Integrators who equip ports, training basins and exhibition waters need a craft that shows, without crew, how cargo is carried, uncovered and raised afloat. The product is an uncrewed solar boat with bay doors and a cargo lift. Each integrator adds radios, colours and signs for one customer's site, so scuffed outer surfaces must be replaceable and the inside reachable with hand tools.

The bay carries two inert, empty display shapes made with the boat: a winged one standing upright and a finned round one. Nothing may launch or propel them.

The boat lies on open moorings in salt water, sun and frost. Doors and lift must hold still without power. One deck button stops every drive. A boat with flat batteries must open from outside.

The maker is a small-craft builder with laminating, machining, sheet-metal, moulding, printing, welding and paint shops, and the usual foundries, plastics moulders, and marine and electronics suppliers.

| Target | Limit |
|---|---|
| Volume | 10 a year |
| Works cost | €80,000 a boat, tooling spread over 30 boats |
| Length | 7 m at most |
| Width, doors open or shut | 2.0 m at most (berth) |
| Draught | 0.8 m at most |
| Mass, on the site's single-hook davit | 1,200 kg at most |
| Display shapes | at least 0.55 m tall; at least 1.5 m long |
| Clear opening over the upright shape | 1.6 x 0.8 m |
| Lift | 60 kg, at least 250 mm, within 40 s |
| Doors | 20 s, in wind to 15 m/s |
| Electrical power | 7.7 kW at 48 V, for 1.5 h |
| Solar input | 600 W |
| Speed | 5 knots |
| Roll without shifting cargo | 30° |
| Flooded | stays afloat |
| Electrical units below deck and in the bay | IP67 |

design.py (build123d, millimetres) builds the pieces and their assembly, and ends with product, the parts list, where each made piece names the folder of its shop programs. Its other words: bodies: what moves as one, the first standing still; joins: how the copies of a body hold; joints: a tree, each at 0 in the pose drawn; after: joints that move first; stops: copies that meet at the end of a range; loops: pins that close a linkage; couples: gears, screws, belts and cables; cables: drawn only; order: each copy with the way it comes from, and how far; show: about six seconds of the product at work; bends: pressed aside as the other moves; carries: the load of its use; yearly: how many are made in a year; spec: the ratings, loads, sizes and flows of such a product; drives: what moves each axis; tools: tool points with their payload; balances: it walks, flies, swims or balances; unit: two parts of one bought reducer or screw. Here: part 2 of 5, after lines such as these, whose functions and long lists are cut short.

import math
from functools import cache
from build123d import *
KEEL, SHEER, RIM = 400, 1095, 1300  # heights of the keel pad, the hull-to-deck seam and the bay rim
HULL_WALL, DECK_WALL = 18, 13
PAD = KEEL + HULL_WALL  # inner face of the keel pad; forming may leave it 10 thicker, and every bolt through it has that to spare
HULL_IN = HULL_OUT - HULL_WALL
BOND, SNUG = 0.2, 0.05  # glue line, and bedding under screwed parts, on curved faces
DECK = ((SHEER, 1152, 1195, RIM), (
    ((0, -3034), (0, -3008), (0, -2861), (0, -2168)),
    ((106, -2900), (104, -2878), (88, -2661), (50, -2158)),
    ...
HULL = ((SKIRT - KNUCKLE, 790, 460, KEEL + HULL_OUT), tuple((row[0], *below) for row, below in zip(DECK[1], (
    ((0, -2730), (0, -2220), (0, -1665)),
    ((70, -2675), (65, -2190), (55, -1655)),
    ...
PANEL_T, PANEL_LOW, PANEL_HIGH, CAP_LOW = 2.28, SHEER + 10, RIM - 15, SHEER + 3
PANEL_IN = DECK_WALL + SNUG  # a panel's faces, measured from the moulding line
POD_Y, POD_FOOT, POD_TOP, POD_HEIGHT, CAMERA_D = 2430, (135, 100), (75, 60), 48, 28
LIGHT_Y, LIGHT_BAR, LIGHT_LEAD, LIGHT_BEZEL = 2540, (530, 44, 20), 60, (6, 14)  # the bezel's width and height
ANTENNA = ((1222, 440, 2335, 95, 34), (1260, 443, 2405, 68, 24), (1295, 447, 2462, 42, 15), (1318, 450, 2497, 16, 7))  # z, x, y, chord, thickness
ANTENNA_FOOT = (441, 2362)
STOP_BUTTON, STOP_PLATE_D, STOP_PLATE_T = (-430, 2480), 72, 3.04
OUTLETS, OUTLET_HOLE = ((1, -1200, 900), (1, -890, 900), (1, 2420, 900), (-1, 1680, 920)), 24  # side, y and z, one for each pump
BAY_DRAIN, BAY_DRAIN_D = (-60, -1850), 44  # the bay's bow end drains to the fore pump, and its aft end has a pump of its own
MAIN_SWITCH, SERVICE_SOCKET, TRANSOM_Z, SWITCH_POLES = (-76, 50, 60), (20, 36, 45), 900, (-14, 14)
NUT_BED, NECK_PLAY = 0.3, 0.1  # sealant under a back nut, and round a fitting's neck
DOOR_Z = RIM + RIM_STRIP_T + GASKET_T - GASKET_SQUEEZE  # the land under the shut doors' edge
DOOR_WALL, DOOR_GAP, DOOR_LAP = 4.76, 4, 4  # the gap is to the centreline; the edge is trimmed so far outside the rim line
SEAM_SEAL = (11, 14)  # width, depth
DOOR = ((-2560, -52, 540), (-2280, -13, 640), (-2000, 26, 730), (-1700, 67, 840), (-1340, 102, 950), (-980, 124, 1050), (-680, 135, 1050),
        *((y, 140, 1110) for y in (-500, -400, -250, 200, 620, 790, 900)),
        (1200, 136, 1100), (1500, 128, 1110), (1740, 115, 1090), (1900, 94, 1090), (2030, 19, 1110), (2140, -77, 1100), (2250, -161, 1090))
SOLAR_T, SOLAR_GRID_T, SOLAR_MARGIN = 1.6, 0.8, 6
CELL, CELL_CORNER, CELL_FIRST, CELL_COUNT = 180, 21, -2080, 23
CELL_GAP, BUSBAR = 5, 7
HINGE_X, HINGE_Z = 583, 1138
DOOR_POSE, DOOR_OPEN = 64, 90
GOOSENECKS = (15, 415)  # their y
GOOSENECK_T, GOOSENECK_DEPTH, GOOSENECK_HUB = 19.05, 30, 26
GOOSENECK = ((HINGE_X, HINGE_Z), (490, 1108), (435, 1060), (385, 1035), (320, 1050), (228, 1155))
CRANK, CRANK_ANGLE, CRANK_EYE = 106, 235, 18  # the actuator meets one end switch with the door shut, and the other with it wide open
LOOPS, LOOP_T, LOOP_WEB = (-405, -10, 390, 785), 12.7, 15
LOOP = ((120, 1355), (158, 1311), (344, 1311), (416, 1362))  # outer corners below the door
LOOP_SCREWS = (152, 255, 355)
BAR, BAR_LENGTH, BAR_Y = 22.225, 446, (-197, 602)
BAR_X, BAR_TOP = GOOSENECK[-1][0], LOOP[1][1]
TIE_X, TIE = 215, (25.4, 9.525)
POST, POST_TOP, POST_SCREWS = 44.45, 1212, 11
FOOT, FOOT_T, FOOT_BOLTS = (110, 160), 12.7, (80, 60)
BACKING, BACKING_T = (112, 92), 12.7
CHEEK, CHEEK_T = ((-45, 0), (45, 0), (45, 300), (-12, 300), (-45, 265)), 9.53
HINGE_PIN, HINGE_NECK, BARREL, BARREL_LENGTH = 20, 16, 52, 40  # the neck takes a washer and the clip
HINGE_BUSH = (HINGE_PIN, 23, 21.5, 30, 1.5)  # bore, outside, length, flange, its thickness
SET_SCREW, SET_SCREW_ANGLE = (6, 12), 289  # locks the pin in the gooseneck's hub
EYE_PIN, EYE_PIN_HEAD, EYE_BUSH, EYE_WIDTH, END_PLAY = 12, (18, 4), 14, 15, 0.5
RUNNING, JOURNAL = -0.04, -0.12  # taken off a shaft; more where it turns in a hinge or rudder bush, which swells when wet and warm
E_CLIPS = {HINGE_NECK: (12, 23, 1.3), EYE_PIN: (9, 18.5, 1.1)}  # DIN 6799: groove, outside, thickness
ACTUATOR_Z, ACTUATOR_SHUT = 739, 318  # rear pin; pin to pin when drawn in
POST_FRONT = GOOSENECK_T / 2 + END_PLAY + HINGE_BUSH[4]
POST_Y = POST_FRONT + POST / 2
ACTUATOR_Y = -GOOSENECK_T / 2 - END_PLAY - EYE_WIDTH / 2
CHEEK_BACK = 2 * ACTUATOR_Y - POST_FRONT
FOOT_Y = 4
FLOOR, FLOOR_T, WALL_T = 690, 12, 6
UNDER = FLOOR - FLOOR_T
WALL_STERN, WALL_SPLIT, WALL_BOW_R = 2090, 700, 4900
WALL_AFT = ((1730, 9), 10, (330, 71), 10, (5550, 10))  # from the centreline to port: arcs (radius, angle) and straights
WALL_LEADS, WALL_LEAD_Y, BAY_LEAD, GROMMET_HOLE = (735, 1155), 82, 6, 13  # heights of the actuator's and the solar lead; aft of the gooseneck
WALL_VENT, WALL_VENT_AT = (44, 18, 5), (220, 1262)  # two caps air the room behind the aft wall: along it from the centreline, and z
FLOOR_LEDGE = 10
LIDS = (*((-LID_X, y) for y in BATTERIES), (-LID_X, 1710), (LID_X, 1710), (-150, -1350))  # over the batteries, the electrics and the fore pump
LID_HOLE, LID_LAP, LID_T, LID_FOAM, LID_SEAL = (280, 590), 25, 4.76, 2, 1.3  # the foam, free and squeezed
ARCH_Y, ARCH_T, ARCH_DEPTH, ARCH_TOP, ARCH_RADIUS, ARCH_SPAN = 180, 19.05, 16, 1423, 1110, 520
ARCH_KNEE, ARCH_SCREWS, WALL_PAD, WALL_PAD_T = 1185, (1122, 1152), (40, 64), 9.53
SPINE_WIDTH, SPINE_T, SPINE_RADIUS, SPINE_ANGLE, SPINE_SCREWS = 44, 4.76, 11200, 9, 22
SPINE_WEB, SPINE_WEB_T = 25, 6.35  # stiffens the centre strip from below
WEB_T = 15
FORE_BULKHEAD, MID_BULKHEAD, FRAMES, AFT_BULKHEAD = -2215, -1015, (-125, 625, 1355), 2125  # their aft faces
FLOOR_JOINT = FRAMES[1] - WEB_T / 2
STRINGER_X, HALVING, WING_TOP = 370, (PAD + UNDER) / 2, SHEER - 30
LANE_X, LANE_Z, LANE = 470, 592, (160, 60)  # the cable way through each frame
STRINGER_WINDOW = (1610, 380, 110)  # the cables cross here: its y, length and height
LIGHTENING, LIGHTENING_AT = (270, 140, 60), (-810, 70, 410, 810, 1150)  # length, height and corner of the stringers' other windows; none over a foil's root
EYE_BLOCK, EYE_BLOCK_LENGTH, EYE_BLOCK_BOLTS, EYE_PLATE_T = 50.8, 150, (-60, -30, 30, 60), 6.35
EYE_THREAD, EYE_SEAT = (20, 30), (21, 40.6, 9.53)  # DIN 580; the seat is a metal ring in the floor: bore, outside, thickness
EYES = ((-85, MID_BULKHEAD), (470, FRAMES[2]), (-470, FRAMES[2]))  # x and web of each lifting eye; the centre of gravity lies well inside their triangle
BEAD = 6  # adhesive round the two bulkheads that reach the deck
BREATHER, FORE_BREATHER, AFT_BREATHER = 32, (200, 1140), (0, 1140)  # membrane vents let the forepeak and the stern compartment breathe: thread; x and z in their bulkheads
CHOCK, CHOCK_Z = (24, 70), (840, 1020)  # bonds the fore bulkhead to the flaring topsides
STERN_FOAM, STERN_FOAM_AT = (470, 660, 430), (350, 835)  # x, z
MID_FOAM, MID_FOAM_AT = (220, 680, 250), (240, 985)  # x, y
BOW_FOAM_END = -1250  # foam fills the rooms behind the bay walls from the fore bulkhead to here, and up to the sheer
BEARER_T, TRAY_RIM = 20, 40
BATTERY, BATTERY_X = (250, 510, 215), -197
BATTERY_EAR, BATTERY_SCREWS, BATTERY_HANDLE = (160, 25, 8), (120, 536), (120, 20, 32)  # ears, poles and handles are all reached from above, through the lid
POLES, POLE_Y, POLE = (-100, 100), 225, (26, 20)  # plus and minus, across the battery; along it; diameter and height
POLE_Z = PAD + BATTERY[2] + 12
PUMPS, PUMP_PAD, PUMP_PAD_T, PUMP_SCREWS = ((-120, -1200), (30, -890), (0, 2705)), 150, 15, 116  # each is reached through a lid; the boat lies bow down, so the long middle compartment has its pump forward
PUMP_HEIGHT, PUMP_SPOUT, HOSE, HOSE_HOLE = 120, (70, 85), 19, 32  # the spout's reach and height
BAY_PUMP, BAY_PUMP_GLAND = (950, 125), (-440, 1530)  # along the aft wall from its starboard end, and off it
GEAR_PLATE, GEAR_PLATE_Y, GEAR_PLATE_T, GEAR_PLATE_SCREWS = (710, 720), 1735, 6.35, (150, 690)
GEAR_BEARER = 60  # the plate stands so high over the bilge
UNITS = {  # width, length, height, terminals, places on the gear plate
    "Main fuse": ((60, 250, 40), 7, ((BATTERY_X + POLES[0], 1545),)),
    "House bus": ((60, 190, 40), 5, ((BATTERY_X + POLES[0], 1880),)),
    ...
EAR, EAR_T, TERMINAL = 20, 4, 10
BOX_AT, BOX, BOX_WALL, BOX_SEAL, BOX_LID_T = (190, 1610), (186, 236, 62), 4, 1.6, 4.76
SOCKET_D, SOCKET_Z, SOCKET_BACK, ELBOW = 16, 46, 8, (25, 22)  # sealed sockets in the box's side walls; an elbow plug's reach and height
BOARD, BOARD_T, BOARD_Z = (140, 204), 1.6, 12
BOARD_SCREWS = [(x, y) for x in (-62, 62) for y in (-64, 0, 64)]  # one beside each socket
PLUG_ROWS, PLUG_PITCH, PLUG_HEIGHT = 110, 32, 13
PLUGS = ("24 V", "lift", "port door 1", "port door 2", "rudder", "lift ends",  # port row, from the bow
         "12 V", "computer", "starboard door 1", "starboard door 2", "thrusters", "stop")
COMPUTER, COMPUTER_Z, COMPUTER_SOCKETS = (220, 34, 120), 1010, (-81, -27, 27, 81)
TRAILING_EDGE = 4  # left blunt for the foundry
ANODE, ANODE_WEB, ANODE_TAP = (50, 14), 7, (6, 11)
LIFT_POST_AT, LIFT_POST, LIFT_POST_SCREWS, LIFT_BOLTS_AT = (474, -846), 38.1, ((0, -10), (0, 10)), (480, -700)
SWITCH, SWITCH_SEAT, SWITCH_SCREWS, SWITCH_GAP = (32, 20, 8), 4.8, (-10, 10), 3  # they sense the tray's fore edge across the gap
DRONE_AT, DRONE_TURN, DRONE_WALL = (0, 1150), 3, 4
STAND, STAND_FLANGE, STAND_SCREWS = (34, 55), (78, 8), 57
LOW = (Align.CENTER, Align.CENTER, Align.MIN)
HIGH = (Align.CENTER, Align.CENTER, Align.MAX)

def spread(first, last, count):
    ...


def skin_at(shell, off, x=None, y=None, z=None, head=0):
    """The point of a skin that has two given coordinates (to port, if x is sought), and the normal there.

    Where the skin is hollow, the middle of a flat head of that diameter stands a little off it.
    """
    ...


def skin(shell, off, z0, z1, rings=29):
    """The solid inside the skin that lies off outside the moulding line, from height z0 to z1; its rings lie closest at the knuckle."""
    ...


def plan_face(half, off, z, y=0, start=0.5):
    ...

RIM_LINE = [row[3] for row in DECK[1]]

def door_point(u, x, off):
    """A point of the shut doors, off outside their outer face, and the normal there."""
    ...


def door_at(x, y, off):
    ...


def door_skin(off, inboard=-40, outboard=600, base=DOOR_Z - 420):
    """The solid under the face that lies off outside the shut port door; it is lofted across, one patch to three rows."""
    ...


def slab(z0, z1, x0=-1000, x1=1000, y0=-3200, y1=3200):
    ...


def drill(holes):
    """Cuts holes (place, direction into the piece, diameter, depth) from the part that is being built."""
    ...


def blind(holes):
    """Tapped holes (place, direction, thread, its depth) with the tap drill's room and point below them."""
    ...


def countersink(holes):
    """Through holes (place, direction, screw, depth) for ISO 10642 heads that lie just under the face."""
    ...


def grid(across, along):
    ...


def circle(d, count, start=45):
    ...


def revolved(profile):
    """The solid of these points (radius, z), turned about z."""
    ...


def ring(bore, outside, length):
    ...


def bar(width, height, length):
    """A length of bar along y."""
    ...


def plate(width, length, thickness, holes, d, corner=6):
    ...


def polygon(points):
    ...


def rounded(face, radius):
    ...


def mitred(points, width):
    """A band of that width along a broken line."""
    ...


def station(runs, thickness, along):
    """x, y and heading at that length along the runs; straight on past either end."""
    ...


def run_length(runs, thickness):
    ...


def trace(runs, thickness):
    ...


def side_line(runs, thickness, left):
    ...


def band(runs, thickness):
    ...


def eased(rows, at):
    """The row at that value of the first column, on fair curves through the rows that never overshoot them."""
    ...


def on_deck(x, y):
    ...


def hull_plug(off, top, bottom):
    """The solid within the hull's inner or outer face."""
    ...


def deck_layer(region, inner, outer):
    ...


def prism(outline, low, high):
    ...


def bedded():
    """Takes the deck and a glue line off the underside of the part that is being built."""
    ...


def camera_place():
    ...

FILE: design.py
def make_sensor_pod():
    foot = on_deck(0, POD_Y)[0]
    with BuildPart() as pod:
        for size, z in ((POD_FOOT, -12), (POD_TOP, POD_HEIGHT - 5)):
            with BuildSketch(Plane.XY.offset(foot.Z + z)), Locations((0, POD_Y)):
                RectangleRounded(*size, 10)
        loft()
        chamfer(pod.edges().group_by(Axis.Z)[-1], 3)
        bedded()
        add(camera_place() * Solid.make_cylinder(CAMERA_D / 2 + NECK_PLAY, 40, Plane.XY.offset(-34)), mode=Mode.SUBTRACT)
        with Locations(foot + Vector(0, -4, -20)):  # cable room
            Box(46, 36, 52, align=LOW, mode=Mode.SUBTRACT)
    return pod.part


def make_camera(length=33.9):
    r = CAMERA_D / 2 - NECK_PLAY
    return revolved([(0, -length), (r, -length), (r, -4), (r - 4, -4), (r - 5, -6), (0, -5)])


def make_stern_light():
    with BuildSketch() as outline, Locations((0, LIGHT_Y)):
        SlotOverall(*LIGHT_BAR[:2])
    return deck_layer(prism(outline.sketch, PANEL_LOW, RIM), PANEL_IN, DECK_WALL + LIGHT_BAR[2])


def make_light_bezel():
    (length, width, _), (rim, height) = LIGHT_BAR, LIGHT_BEZEL
    with BuildSketch() as outline, Locations((0, LIGHT_Y)):
        SlotOverall(length + 2 * rim, width + 2 * rim)
        SlotOverall(length + BOND, width + BOND, mode=Mode.SUBTRACT)
    return deck_layer(prism(outline.sketch, PANEL_LOW, RIM), PANEL_IN, DECK_WALL + height)


def make_antenna_fin():
    foot = on_deck(*ANTENNA_FOOT)[0]
    with BuildPart() as fin:
        for z, x, y, chord, thickness in ANTENNA:
            with BuildSketch(Plane.XY.offset(z)), Locations((x, y)):
                Ellipse(thickness / 2, chord / 2)
        loft()
        bedded()
        with Locations(foot + Vector(0, 0, 6)):  # spigot through the deck
            Cylinder(14 / 2 - BOND, DECK_WALL + 9, align=HIGH)
            Cylinder(4, DECK_WALL + 10, align=HIGH, mode=Mode.SUBTRACT)
    return fin.part


def make_stop_plate():
    return ring(22.3, STOP_PLATE_D, STOP_PLATE_T)


def make_stop_button():
    """A 22 mm mushroom button; the collar seats on z = 0."""
    return revolved([(0, -13), (11, -13), (11, 0), (14.7, 0), (14.7, 11), (9, 11), (9, 20), (20, 20), (20, 31), (13, 38), (0, 39)])


def make_stop_contacts():
    return revolved([(0, -44), (17, -44), (17, 0), (11, 0), (11, -12), (0, -12)])


# ================================================================ doors
def door_room(lap, gap):
    """The port door's outline, over its land."""
    return prism(plan_face(RIM_LINE, lap, 0, start=0.75), DOOR_Z, DOOR_Z + 200) & slab(DOOR_Z - 1, DOOR_Z + 201, x0=gap)


@cache
def make_port_door():
    with BuildPart() as door:
        add(door_room(DOOR_LAP, DOOR_GAP))
        add(door_skin(0), mode=Mode.INTERSECT)
        add(door_skin(-DOOR_WALL), mode=Mode.SUBTRACT)
        countersink([(p, -n, 5, DOOR_WALL) for p, n in door_screws()])
        drill([(p, -n, 8, DOOR_WALL + 1) for p, n in solar_exits()])
    return door.part


def make_starboard_door():
    return mirror(make_port_door(), Plane.YZ)


def door_layer(inner, outer, region):
    with BuildPart() as layer:
        add(region)
        add(door_skin(outer), mode=Mode.INTERSECT)
        add(door_skin(inner), mode=Mode.SUBTRACT)
    return layer.part


@cache
def make_port_solar_cells():
    return door_layer(BOND, BOND + SOLAR_T, door_room(DOOR_LAP - SOLAR_MARGIN, DOOR_GAP + 1))


@cache
def make_port_solar_grid():
    """The pale ribbons and gaps between the cells: two busbars on each row, and a diamond at each corner."""
    rows, ends = [k * CELL for k in range(3)], [CELL_FIRST + k * CELL for k in range(CELL_COUNT)]
    with BuildSketch() as ribbons:
        with Locations(*[(x + part * CELL, 0) for x in rows for part in (0.25, 0.75)], *[(x, 0) for x in rows[1:]]):
            Rectangle(BUSBAR, 4400)
        with Locations(*[(DOOR_GAP + 2, y) for y in ends]):
            Rectangle(580, CELL_GAP, align=(Align.MIN, Align.CENTER))
        with Locations(*[(x + (x == 0) * DOOR_GAP, y) for x in rows for y in ends]):
            RegularPolygon(CELL_CORNER, 4)
        with Locations((DOOR_GAP + 2, 0)):
            Rectangle(60, 4500, align=(Align.MAX, Align.CENTER), mode=Mode.SUBTRACT)
    under = BOND + SOLAR_T + SNUG
    with BuildPart() as lattice:
        add(door_layer(under, under + SOLAR_GRID_T, door_room(DOOR_LAP - SOLAR_MARGIN - 1, DOOR_GAP + 1)))
        add(prism(max(ribbons.faces(), key=lambda f: f.area), DOOR_Z, DOOR_Z + 200), mode=Mode.INTERSECT)
    return lattice.part


def make_seam_seal():
    """It is bonded to the port door's inner edge, and the starboard door squeezes it."""
    with BuildPart() as seal:
        with BuildSketch(Plane.YZ.offset(DOOR_GAP - SNUG)):
            outer, inner = ([tuple(door_point(u, 0, off)[0])[1:] for u in spread(1, len(DOOR) - 2, 91)] for off in (0, -SEAM_SEAL[1]))
            add(polygon(outer + inner[::-1]))
        extrude(amount=-SEAM_SEAL[0])
        add(door_room(DOOR_LAP, -SEAM_SEAL[0]), mode=Mode.INTERSECT)  # its ends press on the rim gasket
    return seal.part


def make_starboard_solar_cells():
    return mirror(make_port_solar_cells(), Plane.YZ)


def make_starboard_solar_grid():
    return mirror(make_port_solar_grid(), Plane.YZ)


# ================================================================ standard parts
CAP_HEADS = {3: 5.5, 4: 7, 5: 8.5, 6: 10, 8: 13, 10: 16, 12: 18}
HEX_KEYS = {3: 2.5, 4: 3, 5: 4, 6: 5, 8: 6, 10: 8, 12: 10}
CLEAR = {3: 3.4, 4: 4.5, 5: 5.5, 6: 6.6, 8: 9, 10: 11, 12: 13.5}
WASHERS = {6: (6.4, 12, 1.6), 8: (8.4, 16, 1.6), 10: (10.5, 20, 2), 12: (13, 24, 2.5), 16: (17, 30, 3)}


def screw(d, length, head, key):
    """A socket screw with that head, given as (radius, z) from the shank to the top."""
    with BuildPart() as part:
        add(revolved([(0, -length), (d / 2 - 0.6, -length), (d / 2, 0.6 - length), *head, (0, head[-1][1])]))
        with BuildSketch(Plane.XY.offset(head[-1][1])):
            RegularPolygon(key / 2, 6, major_radius=False)
        extrude(amount=-0.35 * d, mode=Mode.SUBTRACT)
    return part.part


@cache
def cap_screw(d, length):  # ISO 4762
    r = CAP_HEADS[d] / 2
    return screw(d, length, [(d / 2, 0), (r, 0), (r, 0.9 * d), (r - 0.09 * d, d)], HEX_KEYS[d])


@cache
def button_screw(d, length):  # ISO 7380
    return screw(d, length, [(r * d, z * d) for r, z in ((0.5, 0), (0.875, 0), (0.875, 0.08), (0.79, 0.22), (0.6, 0.42), (0.38, 0.55))], 0.625 * d)


@cache
def flanged_screw(d, length):  # ISO 7380-2
    return screw(d, length, [(r * d, z * d) for r, z in ((0.5, 0), (1.13, 0), (1.13, 0.2), (0.83, 0.2), (0.62, 0.42), (0.38, 0.55))], 0.66 * d)


@cache
def set_screw(d, length):  # ISO 4026
    return screw(d, length, [(d / 2, 0)], d / 2)


@cache
def sunk_screw(d, length):  # ISO 10642
    return screw(d, length, [(d / 2, -0.62 * d), (1.12 * d, 0)], 0.62 * d)


@cache
def washer(d):  # ISO 7089
    return ring(*WASHERS[d])


@cache
def e_clip(shaft):  # DIN 6799
    groove, outside, thickness = E_CLIPS[shaft]
    with BuildPart() as clip:
        add(ring(groove, outside, thickness))
        Box(outside, 0.85 * groove, thickness, align=(Align.MIN, Align.CENTER, Align.MIN), mode=Mode.SUBTRACT)
    return clip.part


@cache
def bush(bore, outside, length, flange, t):
    """A flanged polymer bush; the flange seats on z = 0."""
    r = outside / 2
    return revolved([(bore / 2, t - length), (r - 0.4, t - length), (r, t - length + 0.8), (r, 0), (flange / 2, 0), (flange / 2, t), (bore / 2, t)])


@cache
def spring_pin(d, length):  # ISO 8752, as it sits in its hole
    with BuildPart() as pin:
        add(revolved([(0.3 * d, 0), (0.4 * d, 0), (d / 2, 0.2 * d), (d / 2, length - 0.2 * d), (0.4 * d, length), (0.3 * d, length)]))
        Box(d, 0.12 * d, length, align=(Align.MIN, Align.CENTER, Align.MIN), mode=Mode.SUBTRACT)
    return pin.part


@cache
def insert(d, length):  # heat-set, brass
    return revolved([(d / 2, 0), (d / 2, -length), (d / 2 + 0.5, -length), (d / 2 + 0.5, 0)])


@cache
def gland(d, bore):
    """A cable gland with a thread of d x 1.5."""
    with BuildPart() as part:
        add(revolved([(0, -8), (d / 2, -8), (d / 2, 7), (0.66 * d, 7), (0.66 * d, 19), (0.48 * d, 25), (0, 25)]))
        with BuildSketch():
            RegularPolygon(0.6 * d, 6, major_radius=False)
        extrude(amount=3.5)
        Hole(bore / 2)
    return part.part


@cache
def back_nut(d, across, height):
    """A plain thin nut; it seats on z = 0."""
    with BuildPart() as nut:
        with BuildSketch():
            RegularPolygon(across / 2, 6, major_radius=False)
            Circle(d / 2, mode=Mode.SUBTRACT)
        extrude(amount=height)
    return nut.part


@cache
def lock_nut(d, across, hexagon, height):  # ISO 7040
    with BuildPart() as nut:
        add(back_nut(d, across, hexagon))
        add(ring(d, across - 1, height))
    return nut.part


def make_grommet(hole=GROMMET_HOLE, lead=BAY_LEAD):
    r, bore = hole / 2, lead / 2 + SNUG
    return revolved([(bore, -2), (r + 3, -2), (r + 3, 0), (r, 0), (r, WALL_T), (r + 0.7, WALL_T), (r - 0.5, WALL_T + 3), (bore, WALL_T + 3)])


# ================================================================ door hinges
def swung(side):
    return Pos(side * HINGE_X, 0, HINGE_Z) * Rot(0, side * DOOR_POSE, 0) * Pos(-side * HINGE_X, 0, -HINGE_Z)


def crosswise(y, side=1):
    """Stands a flat piece, drawn in x and z of the port side, across the boat."""
    return Pos(0, y, 0) * Rot(0, 0, 90 - 90 * side) * Rot(90, 0, 0)


CRANK_PIN = (HINGE_X + CRANK * math.cos(math.radians(CRANK_ANGLE)), HINGE_Z + CRANK * math.sin(math.radians(CRANK_ANGLE)))
FOOT_TOP = FLOOR + FOOT_T
SET_SCREW_WAY = Vector(*circle(2, 1, SET_SCREW_ANGLE)[0])
SET_SCREW_HOLE = (Vector(*GOOSENECK[0]) + SET_SCREW_WAY * GOOSENECK_HUB, -SET_SCREW_WAY, SET_SCREW[0], GOOSENECK_HUB - HINGE_PIN / 2 + 1)


@cache
def make_gooseneck():
    with BuildPart() as arm:
        with BuildSketch():
            add(mitred([*GOOSENECK, (BAR_X, BAR_TOP - BAR)], GOOSENECK_DEPTH))
            add([mitred([corner, CRANK_PIN], GOOSENECK_DEPTH) for corner in GOOSENECK[:2]])
            add(polygon([*GOOSENECK[:2], CRANK_PIN]))
            for at, r in ((GOOSENECK[0], GOOSENECK_HUB), (CRANK_PIN, CRANK_EYE)):
                with Locations(at):
                    Circle(r)
        extrude(amount=GOOSENECK_T / 2, both=True)
        for at, d in ((GOOSENECK[0], HINGE_PIN), (CRANK_PIN, EYE_PIN)):
            with Locations(at):
                Hole(d / 2)
        drill([SET_SCREW_HOLE])
    return arm.part


def under_door(x, off=0):
    """The door's section between the loops, off below its inner face: the point (x, z) and the normal."""
    p, n = door_at(x, 0, -DOOR_WALL - off)
    return Vector(p.X, p.Z), Vector(n.X, n.Z)


@cache
def make_door_loop():
    with BuildPart() as loop:
        with BuildSketch() as outline:
            top = [under_door(x, SNUG)[0] for x in spread(LOOP[-1][0], LOOP[0][0], 7)]
            with BuildLine():
                Polyline(top[-1], *LOOP, top[0])
                Spline(*top)
            make_face()
            window = offset(outline.sketch, -LOOP_WEB, kind=Kind.INTERSECTION, mode=Mode.PRIVATE)
            add(rounded(window.face(), 5), mode=Mode.SUBTRACT)
        extrude(amount=LOOP_T / 2, both=True)
        drill([(p, -n, 5, LOOP_WEB + 2) for p, n in (under_door(x, SNUG) for x in LOOP_SCREWS)])
    return loop.part


def door_screws():
    return [door_at(under_door(x)[0].X + DOOR_WALL * under_door(x)[1].X, y, 0) for y in LOOPS for x in LOOP_SCREWS]


def solar_exits():
    return [door_at(BAR_X + 40, y + GOOSENECK_T / 2 + 4, 0) for y in GOOSENECKS]


def make_door_bar():
    return bar(BAR, BAR, BAR_LENGTH)


def make_door_tie():
    return bar(*TIE, LOOPS[1] - LOOPS[0] - LOOP_T)


def post_screws(pitch):
    return [(-pitch, -pitch), (pitch, pitch)]


@cache
def make_hinge_post():
    with BuildPart() as post:
        Box(POST, POST, POST_TOP - FOOT_TOP, align=LOW)
        drill([((0, -POST / 2, z - FOOT_TOP), (0, 1, 0), d, POST + 1) for z, d in ((HINGE_Z, HINGE_BUSH[1]), (ACTUATOR_Z, EYE_PIN))])
        blind([((x, y, 0), (0, 0, 1), 10, 20) for x, y in post_screws(POST_SCREWS)])
    return post.part


@cache
def make_hinge_foot():
    with BuildPart() as foot:
        with BuildSketch():
            RectangleRounded(*FOOT, 8)
        extrude(amount=FOOT_T)
        with Locations((0, POST_Y - FOOT_Y)), GridLocations(*FOOT_BOLTS, 2, 2):
            Hole(CLEAR[10] / 2)
        countersink([((x, POST_Y - FOOT_Y + y, 0), (0, 0, 1), 10, FOOT_T) for x, y in post_screws(POST_SCREWS)])
    return foot.part


def make_hinge_cheek():
    with BuildPart() as cheek:
        with BuildSketch() as outline:
            Polygon(*CHEEK, align=None)
            fillet(outline.vertices().filter_by(lambda v: v.Y > 0), 4)
        extrude(amount=CHEEK_T / 2, both=True)
        with Locations((0, ACTUATOR_Z - FOOT_TOP)):
            Hole((EYE_PIN + 0.3) / 2)  # play for a welded lug
    return cheek.part


def make_backing_plate():
    return plate(*BACKING, BACKING_T, grid(*FOOT_BOLTS), 10)


def clip_groove(shaft, grip, r):
    """The end of a pin of radius r, from the clip's groove on; the head seats on z = 0 and the shank points to -z."""
    groove, _, thickness = E_CLIPS[shaft]
    wide = thickness + 0.2
    return [(r, -grip), (groove / 2, -grip), (groove / 2, -grip - wide), (r, -grip - wide), (r, -grip - wide - 2.2), (r - 0.8, -grip - wide - 3), (0, -grip - wide - 3)]


HINGE_SHOULDER = GOOSENECK_T / 2 + POST_FRONT + POST + HINGE_BUSH[4] + 0.2
HINGE_GRIP = HINGE_SHOULDER + WASHERS[HINGE_NECK][2] + 0.1
CRANK_GRIP = EYE_WIDTH + GOOSENECK_T + 2 * END_PLAY
BASE_GRIP = CHEEK_T - CHEEK_BACK + POST_FRONT + POST + END_PLAY


def make_hinge_pin():
    r, seat, shank, neck = BARREL / 2, (HINGE_PIN + RUNNING) / 2, (HINGE_PIN + JOURNAL) / 2, HINGE_NECK / 2
    head = [(0, BARREL_LENGTH - 3), (r - 8, BARREL_LENGTH - 3), (r - 8, BARREL_LENGTH), (r - 2, BARREL_LENGTH), (r, BARREL_LENGTH - 2), (r, 0)]
    hub = [(seat, 0), (seat, 2 - GOOSENECK_T), (shank, 1 - GOOSENECK_T)]
    return revolved([*head, *hub, (shank, 0.6 - HINGE_SHOULDER), (shank - 0.6, -HINGE_SHOULDER), (neck, -HINGE_SHOULDER), *clip_groove(HINGE_NECK, HINGE_GRIP, neck)])


def eye_pin(grip):
    (d, high), r = EYE_PIN_HEAD, (EYE_PIN + RUNNING) / 2
    return revolved([(0, high), (d / 2 - 0.8, high), (d / 2, high - 0.8), (d / 2, 0), (r, 0), *clip_groove(EYE_PIN, grip, r)])


def make_crank_pin():
    return eye_pin(CRANK_GRIP)


def make_base_pin():
    return eye_pin(BASE_GRIP)


def make_actuator():
    """Gear case, motor and tube of a screw actuator; the rear pin is the y axis."""
    with BuildPart() as case:
        Cylinder(14, 2 * (POST_FRONT - ACTUATOR_Y - END_PLAY), rotation=(90, 0, 0))
        Box(24, 44, 24, align=LOW)
        with BuildSketch(Plane.XY.offset(22)), Locations((-22, 0)):
            SlotCenterToCenter(44, 50)
        extrude(amount=40)
        with Locations((0, 0, 62)):
            Cylinder(18, 222, align=LOW)
        with Locations((-44, 0, 62)):
            Cylinder(23, 95, align=LOW)
        drill([((0, 0, 284), (0, 0, -1), EYE_WIDTH + 0.1, 215), ((0, -40, 0), (0, 1, 0), EYE_PIN + 0.1, 80)])
    return case.part


def make_actuator_rod():
    with BuildPart() as rod:
        Cylinder(EYE_WIDTH / 2 - 0.01, ACTUATOR_SHUT - 72, align=HIGH)
        Cylinder(13, EYE_WIDTH, rotation=(90, 0, 0))
        Cylinder(EYE_BUSH / 2, 40, rotation=(90, 0, 0), mode=Mode.SUBTRACT)
    return rod.part


# ================================================================ bay walls, floors and frames
WALL_X = trace(WALL_AFT, 0)[-1][0]
WALL_BOW_ANGLE = math.degrees(math.asin((-FORE_BULKHEAD - BOND) / (WALL_BOW_R + WALL_T)))
WALL_STRAIGHT = WALL_STERN - trace(WALL_AFT, 0)[-1][1] - WALL_SPLIT - BOND
FORE_WALL = (WALL_SPLIT, (WALL_BOW_R, WALL_BOW_ANGLE))
AFT_WALL = (WALL_STRAIGHT, *WALL_AFT[:0:-1], (WALL_AFT[0][0], 2 * WALL_AFT[0][1]), *WALL_AFT[1:], WALL_STRAIGHT)
# Each wall starts at its seam; seen from below it turns left, with x along it and y into the bay
FORE_WALL_PLANE = Plane((WALL_X + WALL_T / 2, WALL_SPLIT, FLOOR), (0, -1, 0), (0, 0, -1))
AFT_WALL_PLANE = Plane((-WALL_X - WALL_T / 2, WALL_SPLIT + BOND, FLOOR), (0, 1, 0), (0, 0, -1))


def wall_height(plane, runs, along):
    """How far the deck's underside stands over the floor, at that length along a wall."""
    x, y, heading = station(runs, WALL_T, along)
    outer = plane.from_local_coords((x + WALL_T / 2 * math.sin(heading), y - WALL_T / 2 * math.cos(heading)))
    return skin_at(DECK, 0, x=outer.X or 0.01, y=outer.Y)[0].Z - FLOOR - 3 * BOND


def wall(plane, runs):
    length, tops = run_length(runs, WALL_T), []
    for along in spread(-90, length + 50, round(length / 40)):
        x, y, heading = station(runs, WALL_T, along)
        left, low = Vector(-math.sin(heading), math.cos(heading)) * WALL_T, Vector(x, y, -wall_height(plane, runs, along))
        tops.append(Wire.make_polygon([plane.from_local_coords(low + left * a - Vector(0, 0, up)) for a, up in ((-1, 0), (1, 0), (1, 200), (-1, 200))]))
    with BuildPart() as part:
        extrude(plane * band(runs, WALL_T), RIM - FLOOR + 5, dir=(0, 0, 1))
        add(Solid.make_loft(tops), mode=Mode.SUBTRACT)
    return part.part


def wall_holes():
    """y, z and diameter"""
    return [(y + WALL_LEAD_Y, z, GROMMET_HOLE) for y in GOOSENECKS for z in WALL_LEADS] + [(ARCH_Y, z, CLEAR[6]) for z in ARCH_SCREWS]


@cache
def make_port_wall():
    with BuildPart() as part:
        add(wall(FORE_WALL_PLANE, FORE_WALL))
        drill([((WALL_X, y, z), (1, 0, 0), d, WALL_T + 1) for y, z, d in wall_holes()])
    return part.part


def make_starboard_wall():
    return mirror(make_port_wall(), Plane.YZ)


def wall_seat(along, z):
    """A place on the aft wall's inner face; z points out of the bay, and x along the wall."""
    x, y, heading = station(AFT_WALL, WALL_T, along)
    out = AFT_WALL_PLANE.x_dir * math.sin(heading) - AFT_WALL_PLANE.y_dir * math.cos(heading)
    return Plane(AFT_WALL_PLANE.from_local_coords((x, y, FLOOR - z)) - out * WALL_T / 2, out.cross(Vector(0, 0, 1)), out)


def aft_wall_holes():
    """Length along the wall, z and diameter: for the bay pump's hose, then for the vents."""
    middle = run_length(AFT_WALL, WALL_T) / 2
    return [(BAY_PUMP[0], FLOOR + PUMP_SPOUT[1], HOSE_HOLE), *((middle + side * WALL_VENT_AT[0], WALL_VENT_AT[1], GROMMET_HOLE) for side in (1, -1))]


def hose_seat():
    return wall_seat(*aft_wall_holes()[0][:2])


def make_wall_vent():
    """An oval cap that is open below; its stem is sealed in the wall."""
    (length, width, height), r = WALL_VENT, GROMMET_HOLE / 2
    with BuildPart() as vent:
        with BuildSketch(Plane.XY.offset(-BOND)):
            SlotOverall(length, width)
        extrude(amount=-height)
        fillet(vent.edges().group_by(Axis.Z)[0], height / 2)
        with Locations((0, 0, -1)):
            Cylinder(r - NECK_PLAY, WALL_T + 3, align=LOW)
        with Locations((0, 0, -height / 2)):
            Cylinder(r - 2, 2 * WALL_T, align=LOW, mode=Mode.SUBTRACT)
            Box(2 * r - 4, width, 1.5, align=(Align.CENTER, Align.MIN, Align.MIN), mode=Mode.SUBTRACT)
    return vent.part


def bay_pump_place():
    foot = hose_seat().offset(-BAY_PUMP[1]).origin
    return Location(Plane((foot.X, foot.Y, FLOOR), hose_seat().z_dir, (0, 0, 1)))


def bay_pump_screws():
    return [tuple((bay_pump_place() * Pos(0, side * PUMP_SCREWS / 2, 0)).position)[:2] for side in (1, -1)]


def make_aft_wall():
    with BuildPart() as part:
        add(wall(AFT_WALL_PLANE, AFT_WALL))
        drill([(seat.origin, seat.z_dir, d, WALL_T + 1) for along, z, d in aft_wall_holes() for seat in [wall_seat(along, z)]])
    return part.part


@cache
def floor_plan():
    """The floor reaches a ledge past the walls."""
    off = WALL_T + FLOOR_LEDGE
    runs = (*WALL_AFT, WALL_STRAIGHT + BOND + WALL_SPLIT, (WALL_BOW_R, WALL_BOW_ANGLE + 1))
    edge = Plane((0, WALL_STERN + off, 0), (1, 0, 0), (0, 0, -1)) * side_line(runs, 2 * off, 0)
    tip = edge @ 1
    half = Face(Wire([*edge.edges(), Edge.make_line(tip, (0, tip.Y)), Edge.make_line((0, tip.Y), edge @ 0)]))
    with BuildSketch() as plan:
        add([half, half.mirror(Plane.YZ)])
    return plan.sketch


def floor_edge(y):
    return floor_plan().intersect(Edge.make_line((0, y), (900, y))).edges()[0].length


def lid_screws(x=0, y=0):
    return [(x + a, y + b) for a in (-(LID_HOLE[0] + LID_LAP) / 2, (LID_HOLE[0] + LID_LAP) / 2) for b in (-LID_HOLE[1] / 2 + 10, 0, LID_HOLE[1] / 2 - 10)]

def hinge_bolts():
    return [(side * HINGE_X + a, y + POST_Y + b) for side in (1, -1) for y in GOOSENECKS for a, b in grid(*FOOT_BOLTS)]


LIFT_BOLTS = [(LIFT_BOLTS_AT[0] + a, LIFT_BOLTS_AT[1] + b) for a, b in grid(*FOOT_BOLTS)]
SWITCH_Y = LIFT_POST_AT[1] + (LIFT_POST + SWITCH[2]) / 2
LIFT_GLANDS = {"lift": (417, -856), "lift ends": (426, SWITCH_Y)}
EYES_AT = [(x, y + EYE_BLOCK / 2) for x, y in EYES]


def stand_screws():
    return [(DRONE_AT[0] + x, DRONE_AT[1] + y) for x, y in circle(STAND_SCREWS, 3, 90)]


def floor(front, back):
    holes = [(hinge_bolts() + LIFT_BOLTS, CLEAR[10]), ([at for lid in LIDS for at in lid_screws(*lid)] + stand_screws(), 6), ([*LIFT_GLANDS.values(), BAY_PUMP_GLAND], 16),
             (EYES_AT, EYE_SEAT[1] + 2 * BOND), (bay_pump_screws(), 5), ([BAY_DRAIN], BAY_DRAIN_D + 2 * BOND)]
    with BuildPart() as part:
        with BuildSketch():
            add(floor_plan())
            with Locations((0, front)):
                Rectangle(2000, back - front, align=(Align.CENTER, Align.MIN), mode=Mode.INTERSECT)
            with Locations(*LIDS):
                RectangleRounded(*LID_HOLE, 12, mode=Mode.SUBTRACT)
        extrude(amount=FLOOR_T)
        drill([((x, y, 0), (0, 0, 1), d, FLOOR_T + 1) for places, d in holes for x, y in places if front < y < back])
    return part.part


def make_fore_floor():
    return floor(FORE_BULKHEAD + SNUG, FLOOR_JOINT - BOND)


def make_aft_floor():
    return floor(FLOOR_JOINT + BOND, AFT_BULKHEAD - WEB_T - BOND)


def make_floor_lid(thickness=LID_T):
    return plate(LID_HOLE[0] + 2 * LID_LAP, LID_HOLE[1] + 2 * LID_LAP, thickness, lid_screws(), CLEAR[6], 15)


def make_lid_gasket():
    with BuildPart() as gasket:
        add(make_floor_lid(LID_FOAM))
        with BuildSketch():
            RectangleRounded(*LID_HOLE, 12)
        extrude(amount=LID_FOAM, mode=Mode.SUBTRACT)
    return gasket.part


def section(y, top):
    """The room inside the shells at the narrower face of a web, drawn in x and z, up to that height."""
    plane, faces = Plane((0, y if y > 1000 else y - WEB_T, 0), (1, 0, 0), (0, -1, 0)), []
    for inside in (hull_plug(HULL_IN - 2 * BOND, SHEER + BOND, PAD), skin(DECK, -2 * BOND, SHEER + BOND, RIM))[:1 + (top > SHEER)]:
        faces += [plane.to_local_coords(face) for face in inside.intersect(plane * Face.make_rect(3000, 3000)).faces()]
    with BuildSketch() as room:
        add([face if face.normal_at().Z > 0 else -face for face in faces])
        Rectangle(3000, 2 * top, mode=Mode.INTERSECT)
    return room.sketch


def web(y, top, holes, cuts=()):
    """A bulkhead or frame; one that ends under the sheer has wings beside the bay."""
    with BuildPart() as part:
        with BuildSketch():
            add(section(y, top))
            if top < SHEER:
                with Locations((0, UNDER)):
                    Rectangle(2 * max(floor_edge(y), floor_edge(y - WEB_T)) + 2, 1000, align=(Align.CENTER, Align.MIN), mode=Mode.SUBTRACT)
            for cut in cuts:
                add(cut, mode=Mode.SUBTRACT)
        extrude(amount=WEB_T)
        drill([((x, z, 0), (0, 0, 1), d, WEB_T + 1) for x, z, d in holes])
    return part.part


def frame(y):
    with BuildSketch() as cuts:
        with Locations((-STRINGER_X, HALVING), (STRINGER_X, HALVING)):  # halving joints
            Rectangle(WEB_T + 2 * BOND, 200, align=(Align.CENTER, Align.MAX))
        with Locations((-LANE_X, LANE_Z), (LANE_X, LANE_Z)):
            RectangleRounded(*LANE, 20)
        with Locations(*[(BATTERY_X + x, POLE_Z) for x in POLES]):
            Circle(POLE[0] / 2)
        with Locations(*[(x, PAD) for x in (-430, -290, 290, 430)]):  # limber holes
            Circle(18)
    return web(y, WING_TOP, eye_holes(y), cuts.faces())


def make_fore_frame():
    return frame(FRAMES[0])


def make_mid_frame():
    return frame(FRAMES[1])


def eye_holes(y):
    return [(x + across, UNDER - EYE_BLOCK / 2, CLEAR[10]) for x, eye_web in EYES if eye_web == y for across in EYE_BLOCK_BOLTS]


def make_aft_frame():
    return frame(FRAMES[2])


# Glands: x, z and thread. All face the bow, where a lid or the hatch gives the way to their nuts
FORE_GLANDS = {"computer": (-36, 655, 16), "antenna": (0, 655, 16), "camera": (36, 655, 16)}
MID_GLANDS = {"computer": (410, 635, 16), "antenna": (446, 635, 16), "camera": (482, 635, 16), "pump": (410, 595, 16)}
AFT_GLANDS = {"port thruster": (330, 604, 32), "starboard thruster": (-330, 604, 32), "switch in": (-35, 642, 25), "switch out": (-90, 642, 25), "service": (20, 642, 25),
              "rudder": (70, 642, 16), "stop": (-62, 587, 16), "pump": (110, 560, 16), "antenna": (446, 594, 16), "camera": (482, 594, 16)}


def spine_runs():
    """The centre strip: flat from the arch, rolled to the doors' crown, and bent down at the fore bulkhead."""
    rest = ((SPINE_RADIUS, SPINE_ANGLE), 10, (8, 90 - SPINE_ANGLE), 40)
    return (ARCH_Y + ARCH_T / 2 - FORE_BULKHEAD - SPINE_T / 2 - trace(rest, SPINE_T)[-1][0], *rest)


SPINE_PLANE = Plane((0, ARCH_Y + ARCH_T / 2, ARCH_TOP + SPINE_T / 2), (0, -1, 0), (1, 0, 0))
SPINE_FOOT_Z = ARCH_TOP + SPINE_T / 2 - trace(spine_runs(), SPINE_T)[-1][1] + 13


def make_fore_bulkhead():
    fixings = [(x, SPINE_FOOT_Z, 6) for x in (-SPINE_SCREWS / 2, SPINE_SCREWS / 2)]
    return web(FORE_BULKHEAD, RIM, [*FORE_GLANDS.values(), (*FORE_BREATHER, BREATHER), *fixings, *((x, COMPUTER_Z + z, 6) for x, z in COMPUTER_SCREWS)])


def chock_outline():
    """Drawn in x and z; it runs on through the topsides."""
    low, high = CHOCK_Z
    x0, x1 = (skin_at(HULL, HULL_IN, y=FORE_BULKHEAD, z=z)[0].X - CHOCK[0] for z in CHOCK_Z)
    return polygon([(x0, low), (x0 + 150, low), (x1 + 150, high), (x1, high)])


@cache
def make_port_chock():
    with BuildPart() as chock:
        with BuildSketch(Plane.XZ.offset(-FORE_BULKHEAD - BOND)):
            add(chock_outline())
        extrude(amount=-CHOCK[1])
        add(skin(HULL, HULL_IN - BOND, SHEER, PAD), mode=Mode.INTERSECT)
    return chock.part


def make_starboard_chock():
    return mirror(make_port_chock(), Plane.YZ)


def make_mid_bulkhead():
    return web(MID_BULKHEAD, WING_TOP, [*MID_GLANDS.values(), *eye_holes(MID_BULKHEAD)])


def make_aft_bulkhead():
    return web(AFT_BULKHEAD, RIM, [*AFT_GLANDS.values(), (*AFT_BREATHER, BREATHER)])


def make_breather():
    """Its hexagon seals on z = 0; the membrane lies under the cap, which is open at its sides."""
    r = BREATHER / 2
    with BuildPart() as breather:
        add(revolved([(r - 4, -10), (r, -10), (r, 6), (r + 3, 6), (r + 3, 16), (r, 19), (0, 19), (0, 13), (r - 4, 13)]))
        with BuildSketch():
            RegularPolygon(r + 4, 6, major_radius=False)
            Circle(r - 4, mode=Mode.SUBTRACT)
        extrude(amount=6)
        with Locations((0, 0, 10)), PolarLocations(r + 3, 6):
            Box(4, 9, 3, mode=Mode.SUBTRACT)
    return breather.part


def bead(front):
    """The adhesive that swells out beside a bulkhead when the deck is set down on it."""
    region = slab(KEEL, RIM, y0=front, y1=front + BEAD)
    with BuildPart() as part:
        for hull, deck_side, mode in ((HULL_IN + 0.5, 0.5, Mode.ADD), (HULL_IN - BEAD, HULL_IN - BEAD, Mode.SUBTRACT)):
            add(hull_plug(hull, SHEER, PAD + HULL_IN - hull) & region, mode=mode)
            add(skin(DECK, deck_side, SHEER, RIM) & region, mode=mode)
    return part.part


def make_fore_bead():
    return bead(FORE_BULKHEAD - WEB_T - BEAD)


def make_aft_bead():
    return bead(AFT_BULKHEAD)


def make_stringer():
    """Drawn in y and z."""
    front, back = MID_BULKHEAD + BOND, AFT_BULKHEAD - WEB_T - BOND
    with BuildPart() as stringer:
        with BuildSketch():
            Polygon((front, PAD), (back, PAD), (back, UNDER), (front, UNDER), align=None)
            with Locations(*[(y - WEB_T / 2, HALVING - BOND) for y in FRAMES]):
                Rectangle(WEB_T + 2 * BOND, 200, align=(Align.CENTER, Align.MIN), mode=Mode.SUBTRACT)
            with Locations((STRINGER_WINDOW[0], LANE_Z - 5)):
                RectangleRounded(*STRINGER_WINDOW[1:], 30, mode=Mode.SUBTRACT)
            with Locations(*[(y, HALVING) for y in LIGHTENING_AT]):
                RectangleRounded(*LIGHTENING, mode=Mode.SUBTRACT)
            with Locations(*[(y - 90, PAD) for y in FRAMES]):  # limber holes
                Circle(18, mode=Mode.SUBTRACT)
        extrude(amount=WEB_T / 2, both=True)
    return stringer.part


def make_arch():
    """Drawn in x and z; its legs dive under the side decks to the walls."""
    def half(inset):
        r = ARCH_RADIUS - inset
        return lambda x: (x, ARCH_TOP + 0.5 - ARCH_RADIUS + math.sqrt(r * r - x * x))

    outer, inner, x, foot = half(0), half(ARCH_DEPTH), WALL_X - SNUG, ARCH_SCREWS[0] - 14
    with BuildPart() as arch:
        with BuildSketch():
            with BuildLine():
                ThreePointArc(outer(0), outer(200), outer(ARCH_SPAN))
                Polyline(outer(ARCH_SPAN), (x, ARCH_KNEE), (x, foot), (x - 18, foot), (x - 18, ARCH_KNEE - 7), inner(ARCH_SPAN - 9))
                ThreePointArc(inner(ARCH_SPAN - 9), inner(200), inner(0))
                mirror(about=Plane.YZ)
            make_face()
            with Locations((0, ARCH_TOP)):  # seat of the centre strip
                Rectangle(200, 10, align=(Align.CENTER, Align.MIN), mode=Mode.SUBTRACT)
        extrude(amount=ARCH_T / 2, both=True)
        drill([((side * x, z, 0), (-side, 0, 0), CLEAR[6], 19) for side in (1, -1) for z in ARCH_SCREWS])
        drill([((side * SPINE_SCREWS / 2, ARCH_TOP, 0), (0, -1, 0), 6, ARCH_DEPTH + 1) for side in (1, -1)])
    return arch.part


def make_wall_pad():
    pitch = ARCH_SCREWS[1] - ARCH_SCREWS[0]
    return plate(*WALL_PAD, WALL_PAD_T, [(0, -pitch / 2), (0, pitch / 2)], 6)


def make_centre_strip():
    with BuildPart() as strip:
        extrude(SPINE_PLANE * band(spine_runs(), SPINE_T), SPINE_WIDTH / 2, both=True)
        for x in (-SPINE_SCREWS / 2, SPINE_SCREWS / 2):
            drill([((x, ARCH_Y, ARCH_TOP), (0, 0, 1), CLEAR[6], SPINE_T + 1), ((x, FORE_BULKHEAD, SPINE_FOOT_Z), (0, 1, 0), CLEAR[6], SPINE_T + 1)])
    return strip.part


SPINE_WEB_START = ARCH_T + 2


def make_centre_web():
    """It lies as the strip's runs do, with x toward the bow and y downward."""
    with BuildPart() as web_plate:
        extrude(band((spine_runs()[0] - SPINE_WEB_START, (SPINE_RADIUS - SPINE_WEB, SPINE_ANGLE)), SPINE_WEB), SPINE_WEB_T / 2, both=True)
    return web_plate.part


def make_eye_block():
    """It bears under the floor on z = 0."""
    with BuildPart() as block:
        Box(EYE_BLOCK_LENGTH, EYE_BLOCK, EYE_BLOCK, align=HIGH)
        Hole(EYE_THREAD[0] / 2)
        blind([((x, -EYE_BLOCK / 2, -EYE_BLOCK / 2), (0, 1, 0), 10, 26) for x in EYE_BLOCK_BOLTS])
    return block.part


def make_eye_plate():
    return plate(EYE_BLOCK_LENGTH, EYE_BLOCK - 2, EYE_PLATE_T, [(x, 0) for x in EYE_BLOCK_BOLTS], CLEAR[10])


def make_eye_seat():
    return ring(*EYE_SEAT)


def make_lifting_eye():
    r, length = EYE_THREAD[0] / 2, EYE_THREAD[1]
    with BuildPart() as eye:
        add(revolved([(0, -length), (r - 1.3, -length), (r, 1.3 - length), (r, 0), (20, 0), (20, 7), (14, 14), (0, 14)]))
        with Locations((0, 0, 37)):
            Torus(28, 8, rotation=(90, 0, 0))
    return eye.part


def make_stern_foam():
    return bar(STERN_FOAM[0], STERN_FOAM[2], STERN_FOAM[1])


def make_mid_foam():
    return bar(MID_FOAM[0], MID_FOAM[2], MID_FOAM[1])


@cache
def make_port_bow_foam():
    """It is poured in lifts between wall and topsides, against card dams at its aft end and under the floor's edge, and is cut level."""
    bow_r = WALL_BOW_R + WALL_T + BOND
    with BuildPart() as foam:
        add(hull_plug(HULL_IN - 2 * BOND, SHEER + BOND, PAD) & slab(KEEL, SHEER, x0=0, y0=FORE_BULKHEAD + BOND, y1=BOW_FOAM_END))
        for radius, top in ((bow_r, RIM), (bow_r + FLOOR_LEDGE, FLOOR + BOND)):
            with Locations((WALL_X - WALL_BOW_R, 0, top)):
                Cylinder(radius, top, align=HIGH, mode=Mode.SUBTRACT)
        with BuildSketch(Plane.XZ.offset(-FORE_BULKHEAD)):
            add(chock_outline())
            offset(amount=BOND, kind=Kind.INTERSECTION)
        extrude(amount=-CHOCK[1] - 2 * BOND, mode=Mode.SUBTRACT)
    return foam.part


def make_starboard_bow_foam():
    return mirror(make_port_bow_foam(), Plane.YZ)


# ================================================================ batteries, pumps and electrics
COMPUTER_SCREWS = grid(COMPUTER[0] + EAR, COMPUTER[2] - 30)


def make_battery():
    (width, length, height), (span, bar_width, rise) = BATTERY, BATTERY_HANDLE
    with BuildPart() as battery:
        with BuildSketch():
            RectangleRounded(width, length, 10)
        extrude(amount=height)
        with Locations((0, 0, BEARER_T)):
            add(plate(BATTERY_EAR[0], length + 2 * BATTERY_EAR[1], BATTERY_EAR[2], grid(*BATTERY_SCREWS), CLEAR[8]))
        with Locations(*[(x, side * POLE_Y, height) for x in POLES for side in (1, -1)]):
            Cylinder(POLE[0] / 2, POLE[1], align=LOW)  # each pole at both ends, for the links
        with Locations(*[(0, side * length / 4, height) for side in (1, -1)]):
            Box(span, bar_width, rise, align=LOW)
            Box(span - bar_width, bar_width, rise - 8, align=LOW, mode=Mode.SUBTRACT)
    return battery.part


def make_battery_tray():
    with BuildPart() as tray:
        with BuildSketch():
            RectangleRounded(BATTERY[0] + 2 * TRAY_RIM, BATTERY[1] + 2 * TRAY_RIM, 20)
            RectangleRounded(BATTERY[0] + 0.6, BATTERY[1] + 0.6, 10, mode=Mode.SUBTRACT)
        extrude(amount=BEARER_T)
        with GridLocations(*BATTERY_SCREWS, 2, 2):
            Hole(8 / 2)
    return tray.part


def make_pump_pad():
    return plate(PUMP_PAD * 0.7, PUMP_PAD, PUMP_PAD_T, [(0, -PUMP_SCREWS / 2), (0, PUMP_SCREWS / 2)], 5, 20)


def make_bilge_pump():
    with BuildPart() as pump:
        add(revolved([(0, 0), (47, 0), (47, 35), (42, 40), (42, PUMP_HEIGHT - 15), (34, PUMP_HEIGHT), (0, PUMP_HEIGHT)]))
        add(plate(30, PUMP_SCREWS + 20, EAR_T, [(0, -PUMP_SCREWS / 2), (0, PUMP_SCREWS / 2)], CLEAR[5]))
        with Locations(Location((0, 0, PUMP_SPOUT[1]), (0, 90, 0))):
            Cylinder(HOSE / 2, PUMP_SPOUT[0], align=LOW)
        with Locations((0, 0, 14)), PolarLocations(47, 12, 15):  # strainer
            Box(8, 5, 18, mode=Mode.SUBTRACT)
    return pump.part


OUTLET_THREAD, OUTLET_LENGTH = HULL_WALL + 14, HULL_WALL + 38


def neck(d):
    """From a fitting's thread to its flange on z = 0; the neck is sealed in a hole that is 1 wider than the thread."""
    r = (d + 1) / 2 - NECK_PLAY
    return [(d / 2, 2 - HULL_WALL), (r, 3 - HULL_WALL), (r, 0)]


def make_bilge_outlet():
    d = OUTLET_HOLE - 1
    return revolved([(7, -OUTLET_LENGTH), (HOSE / 2, -OUTLET_LENGTH), (HOSE / 2, -OUTLET_THREAD), (d / 2, -OUTLET_THREAD), *neck(d), (19, 0), (17, 3), (7, 3)])


def make_bay_drain():
    r = BAY_DRAIN_D / 2
    with BuildPart() as drain:
        add(revolved([(r - 3, -25), (r, -25), (r, 0), (r + 9, 0), (r + 6, 2), (r - 3, 2)]))
        with PolarLocations(0, 2, angular_range=180):  # grating
            Box(2 * r - 4, 3, 2, align=LOW)
    return drain.part


def make_main_switch():
    """Its flange seats on z = 0; the poles are at the back."""
    _, d, length = MAIN_SWITCH
    with BuildPart() as switch:
        add(revolved([(0, -length), (d / 2, -length), *neck(d), (d / 2 + 11, 0), (d / 2 + 9, 6), (d / 2 - 2, 6), (d / 2 - 3, 12), (0, 12)]))
        Box(d - 8, 12, 28, align=LOW)
        with Locations(*[(x, 0, -length) for x in SWITCH_POLES]):
            Cylinder(9, TERMINAL, align=HIGH)
    return switch.part


def make_service_socket():
    """Drawn with its cap on."""
    _, d, length = SERVICE_SOCKET
    return revolved([(0, -length), (d / 2, -length), *neck(d), (d / 2 + 8, 0), (d / 2 + 8, 4), (d / 2 + 2, 4), (d / 2 + 2, 20), (d / 2, 22), (0, 22)])


def unit_screws(name):
    length = UNITS[name][0][1]
    return [(0, -(length + EAR) / 2), (0, (length + EAR) / 2)]


def terminals(name):
    (_, length, _), count, _ = UNITS[name]
    return spread(18 - length / 2, length / 2 - 18, count)


def unit(name):
    """A sealed electrical unit with two ears, a row of terminals on top and, if it gets warm, cooling ribs."""
    width, length, height = UNITS[name][0]
    with BuildPart() as part:
        add(plate(width, length + 2 * EAR, EAR_T, unit_screws(name), CLEAR[5]))
        with BuildSketch():
            RectangleRounded(width, length, 6)
        extrude(amount=height)
        with Locations(*[(0, y, height) for y in terminals(name)]):
            Cylinder(9, TERMINAL, align=LOW)
        if width >= 80:
            with Locations(*[(side * x, 0, height) for side in (1, -1) for x in range(16, width // 2 - 8, 9)]):
                Box(5, length + 1, 24, mode=Mode.SUBTRACT)
    return part.part


BOX_SCREWS = grid(100, BOX[1] + EAR)
BOX_LID_SCREWS = [(x, y) for x in (7 - BOX[0] / 2, BOX[0] / 2 - 7) for y in (7 - BOX[1] / 2, 0, BOX[1] / 2 - 7)]
PLUG_AT = {name: (PLUG_ROWS / 2 * (1 - k // 6 * 2), (k % 6 - 2.5) * PLUG_PITCH) for k, name in enumerate(PLUGS)}


def gear_plate_screws():
    return [(x, y) for x in (-GEAR_PLATE_SCREWS[0], GEAR_PLATE_SCREWS[0]) for y in (-GEAR_PLATE_SCREWS[1] / 2, GEAR_PLATE_SCREWS[1] / 2)]


def gear_screws():
    """Every screw in the gear plate, in x and y of the boat."""
    return [(x + a, y + b) for name, (_, _, places) in UNITS.items() for x, y in places for a, b in unit_screws(name)] + [(BOX_AT[0] + a, BOX_AT[1] + b) for a, b in BOX_SCREWS]


def make_gear_plate():
    with BuildPart() as part:
        add(plate(*GEAR_PLATE, GEAR_PLATE_T, gear_plate_screws(), CLEAR[8], 20))
        with Locations(*[(x, y - GEAR_PLATE_Y) for x, y in gear_screws()]):
            Hole(5 / 2)
    return part.part


def make_gear_bearer():
    """Drawn in x and z; it stands on the keel pad."""
    with BuildPart() as bearer:
        with BuildSketch():
            Rectangle(GEAR_PLATE[0], GEAR_BEARER, align=(Align.CENTER, Align.MIN))
            with Locations((-290, 0), (0, 0), (290, 0)):  # limber holes
                Circle(18, mode=Mode.SUBTRACT)
        extrude(amount=BEARER_T / 2, both=True)
        blind([((side * GEAR_PLATE_SCREWS[0], GEAR_BEARER, 0), (0, -1, 0), 8, 21) for side in (1, -1)])
    return bearer.part


def box_rim():
    with BuildSketch() as rim:
        RectangleRounded(*BOX[:2], 7)
        RectangleRounded(BOX[0] - 2 * BOX_WALL, BOX[1] - 2 * BOX_WALL, 3, mode=Mode.SUBTRACT)
        with Locations(*BOX_LID_SCREWS):
            Circle(6.5)
    return rim.sketch


def make_drive_box():
    with BuildPart() as box:
        add(plate(BOX[0], BOX[1] + 2 * EAR, EAR_T, BOX_SCREWS, CLEAR[5], 7))
        extrude(box_rim(), BOX[2])
        with Locations(*BOARD_SCREWS):
            Cylinder(4.5, BOARD_Z, align=LOW)
        drill([((x, y, BOARD_Z), (0, 0, -1), 4, 9.5) for x, y in BOARD_SCREWS])  # for heat-set inserts
        drill([((x, y, BOX[2]), (0, 0, -1), 5, 12) for x, y in BOX_LID_SCREWS])
        drill([(socket_seat(name).origin, socket_seat(name).z_dir, SOCKET_D + 0.4, BOX_WALL + 1) for name in PLUGS])
    return box.part


def socket_seat(name):
    """On the inner face of the box's side wall, beside that socket of the board; z points out and x up."""
    x, y = PLUG_AT[name]
    return Plane((math.copysign(BOX[0] / 2 - BOX_WALL, x), y, SOCKET_Z), (0, 0, 1), (x, 0, 0))


def make_box_socket():
    r = SOCKET_D / 2
    return revolved([(0, -SOCKET_BACK), (r - 1, -SOCKET_BACK), (r - 1, -3), (r + 1, -3), (r + 1, 0), (r, 0), (r, SOCKET_D), (0, SOCKET_D)])


def make_box_plug():
    """An elbow plug, drawn from its socket's seat."""
    r, (reach, height) = SOCKET_D / 2, ELBOW
    with BuildPart() as elbow:
        add(revolved([(r, r), (r + 1.5, r), (r + 1.5, SOCKET_D + 2), (r, SOCKET_D + 2), (r, reach + r), (0, reach + r), (0, SOCKET_D), (r, SOCKET_D)]))
        with Locations(Location((0, 0, reach), (0, 90, 0))):
            Cylinder(r - 1.5, height, align=LOW)
    return elbow.part


def make_box_gasket():
    with BuildPart() as gasket:
        extrude(box_rim(), 2)
        with Locations(*BOX_LID_SCREWS):
            Hole(CLEAR[4] / 2)
    return gasket.part


def make_box_lid():
    return plate(*BOX[:2], BOX_LID_T, BOX_LID_SCREWS, CLEAR[4], 7)


def make_drive_board():
    return plate(*BOARD, BOARD_T, BOARD_SCREWS, 3.2, 3)


def make_computer():
    """It lies on z = 0; its sockets point to -y."""
    width, height, length = COMPUTER
    with BuildPart() as computer:
        add(plate(width + 2 * EAR, length, EAR_T, COMPUTER_SCREWS, CLEAR[6]))
        with BuildSketch():
            RectangleRounded(width, length, 8)
        extrude(amount=height)
        with Locations((0, 0, height)), GridLocations(14, 1, 13, 1):
            Box(7, length + 1, 20, mode=Mode.SUBTRACT)
        with Locations(*[Location((x, -length / 2, height / 2 - 3), (90, 0, 0)) for x in COMPUTER_SOCKETS]):
            Cylinder(9, TERMINAL, align=LOW)
    return computer.part


# ================================================================ foils, thrusters and rudder
def aft_flank(t, thickness):
    """Half the thickness, at that part of the way from the thickest point to the tail."""
    return (thickness - (thickness - TRAILING_EDGE) * (0.35 * t + 0.65 * t * t)) / 2


def foil_section(plane, nose, tail, thickness):
    """The chord lies along the plane's x with the nose at -x. Both sides lean in from the thickest point, and from the nose and the tail, for draft."""
    half, edge, at = thickness / 2, TRAILING_EDGE / 2, plane.from_local_coords
    fore = [(-nose * math.sin(a), half * math.cos(a) * (1 - 0.3 * math.sin(a))) for a in spread(0, math.pi / 2, 7)]
    aft = [(tail * t, aft_flank(t, thickness)) for t in spread(0, 1, 4)]
    sides = [Edge.make_spline([at((x, side * y)) for x, y in run], parameters=list(range(len(run)))) for side in (1, -1) for run in (fore, aft)]
    return Wire([*sides, *(Edge.make_line(at((tail, side * edge)), at((tail + 0.3, 0))) for side in (1, -1))])


def foil_plane(spine, along):
    down, out, heading = station(spine, 0, along)
    return Plane((out, 0, -down), (0, 1, 0), (math.sin(heading), 0, -math.cos(heading)))


def anode_seat(spine, rows, at):
    """That point of a port foil's inboard flank, and the normal there."""
    def flank(along, aft):
        _, tail, thickness = eased(rows, along)
        return foil_plane(spine, along).from_local_coords((aft, -aft_flank(aft / tail, thickness)))

    p, (along, aft) = flank(*at), at
    return p, (flank(along, aft + 0.1) - p).cross(flank(along + 0.1, aft) - p).normalized()


def anode_tap(spine, rows, at):
    p, n = anode_seat(spine, rows, at)
    return p, -n, *ANODE_TAP


def make_anode():
    r, height = ANODE[0] / 2, ANODE[1]
    return revolved([(CLEAR[6] / 2, 0), (r, 0), (r - 2, 5), (r - 9, height - 2), (5.5, height), (5.5, ANODE_WEB), (CLEAR[6] / 2, ANODE_WEB)])
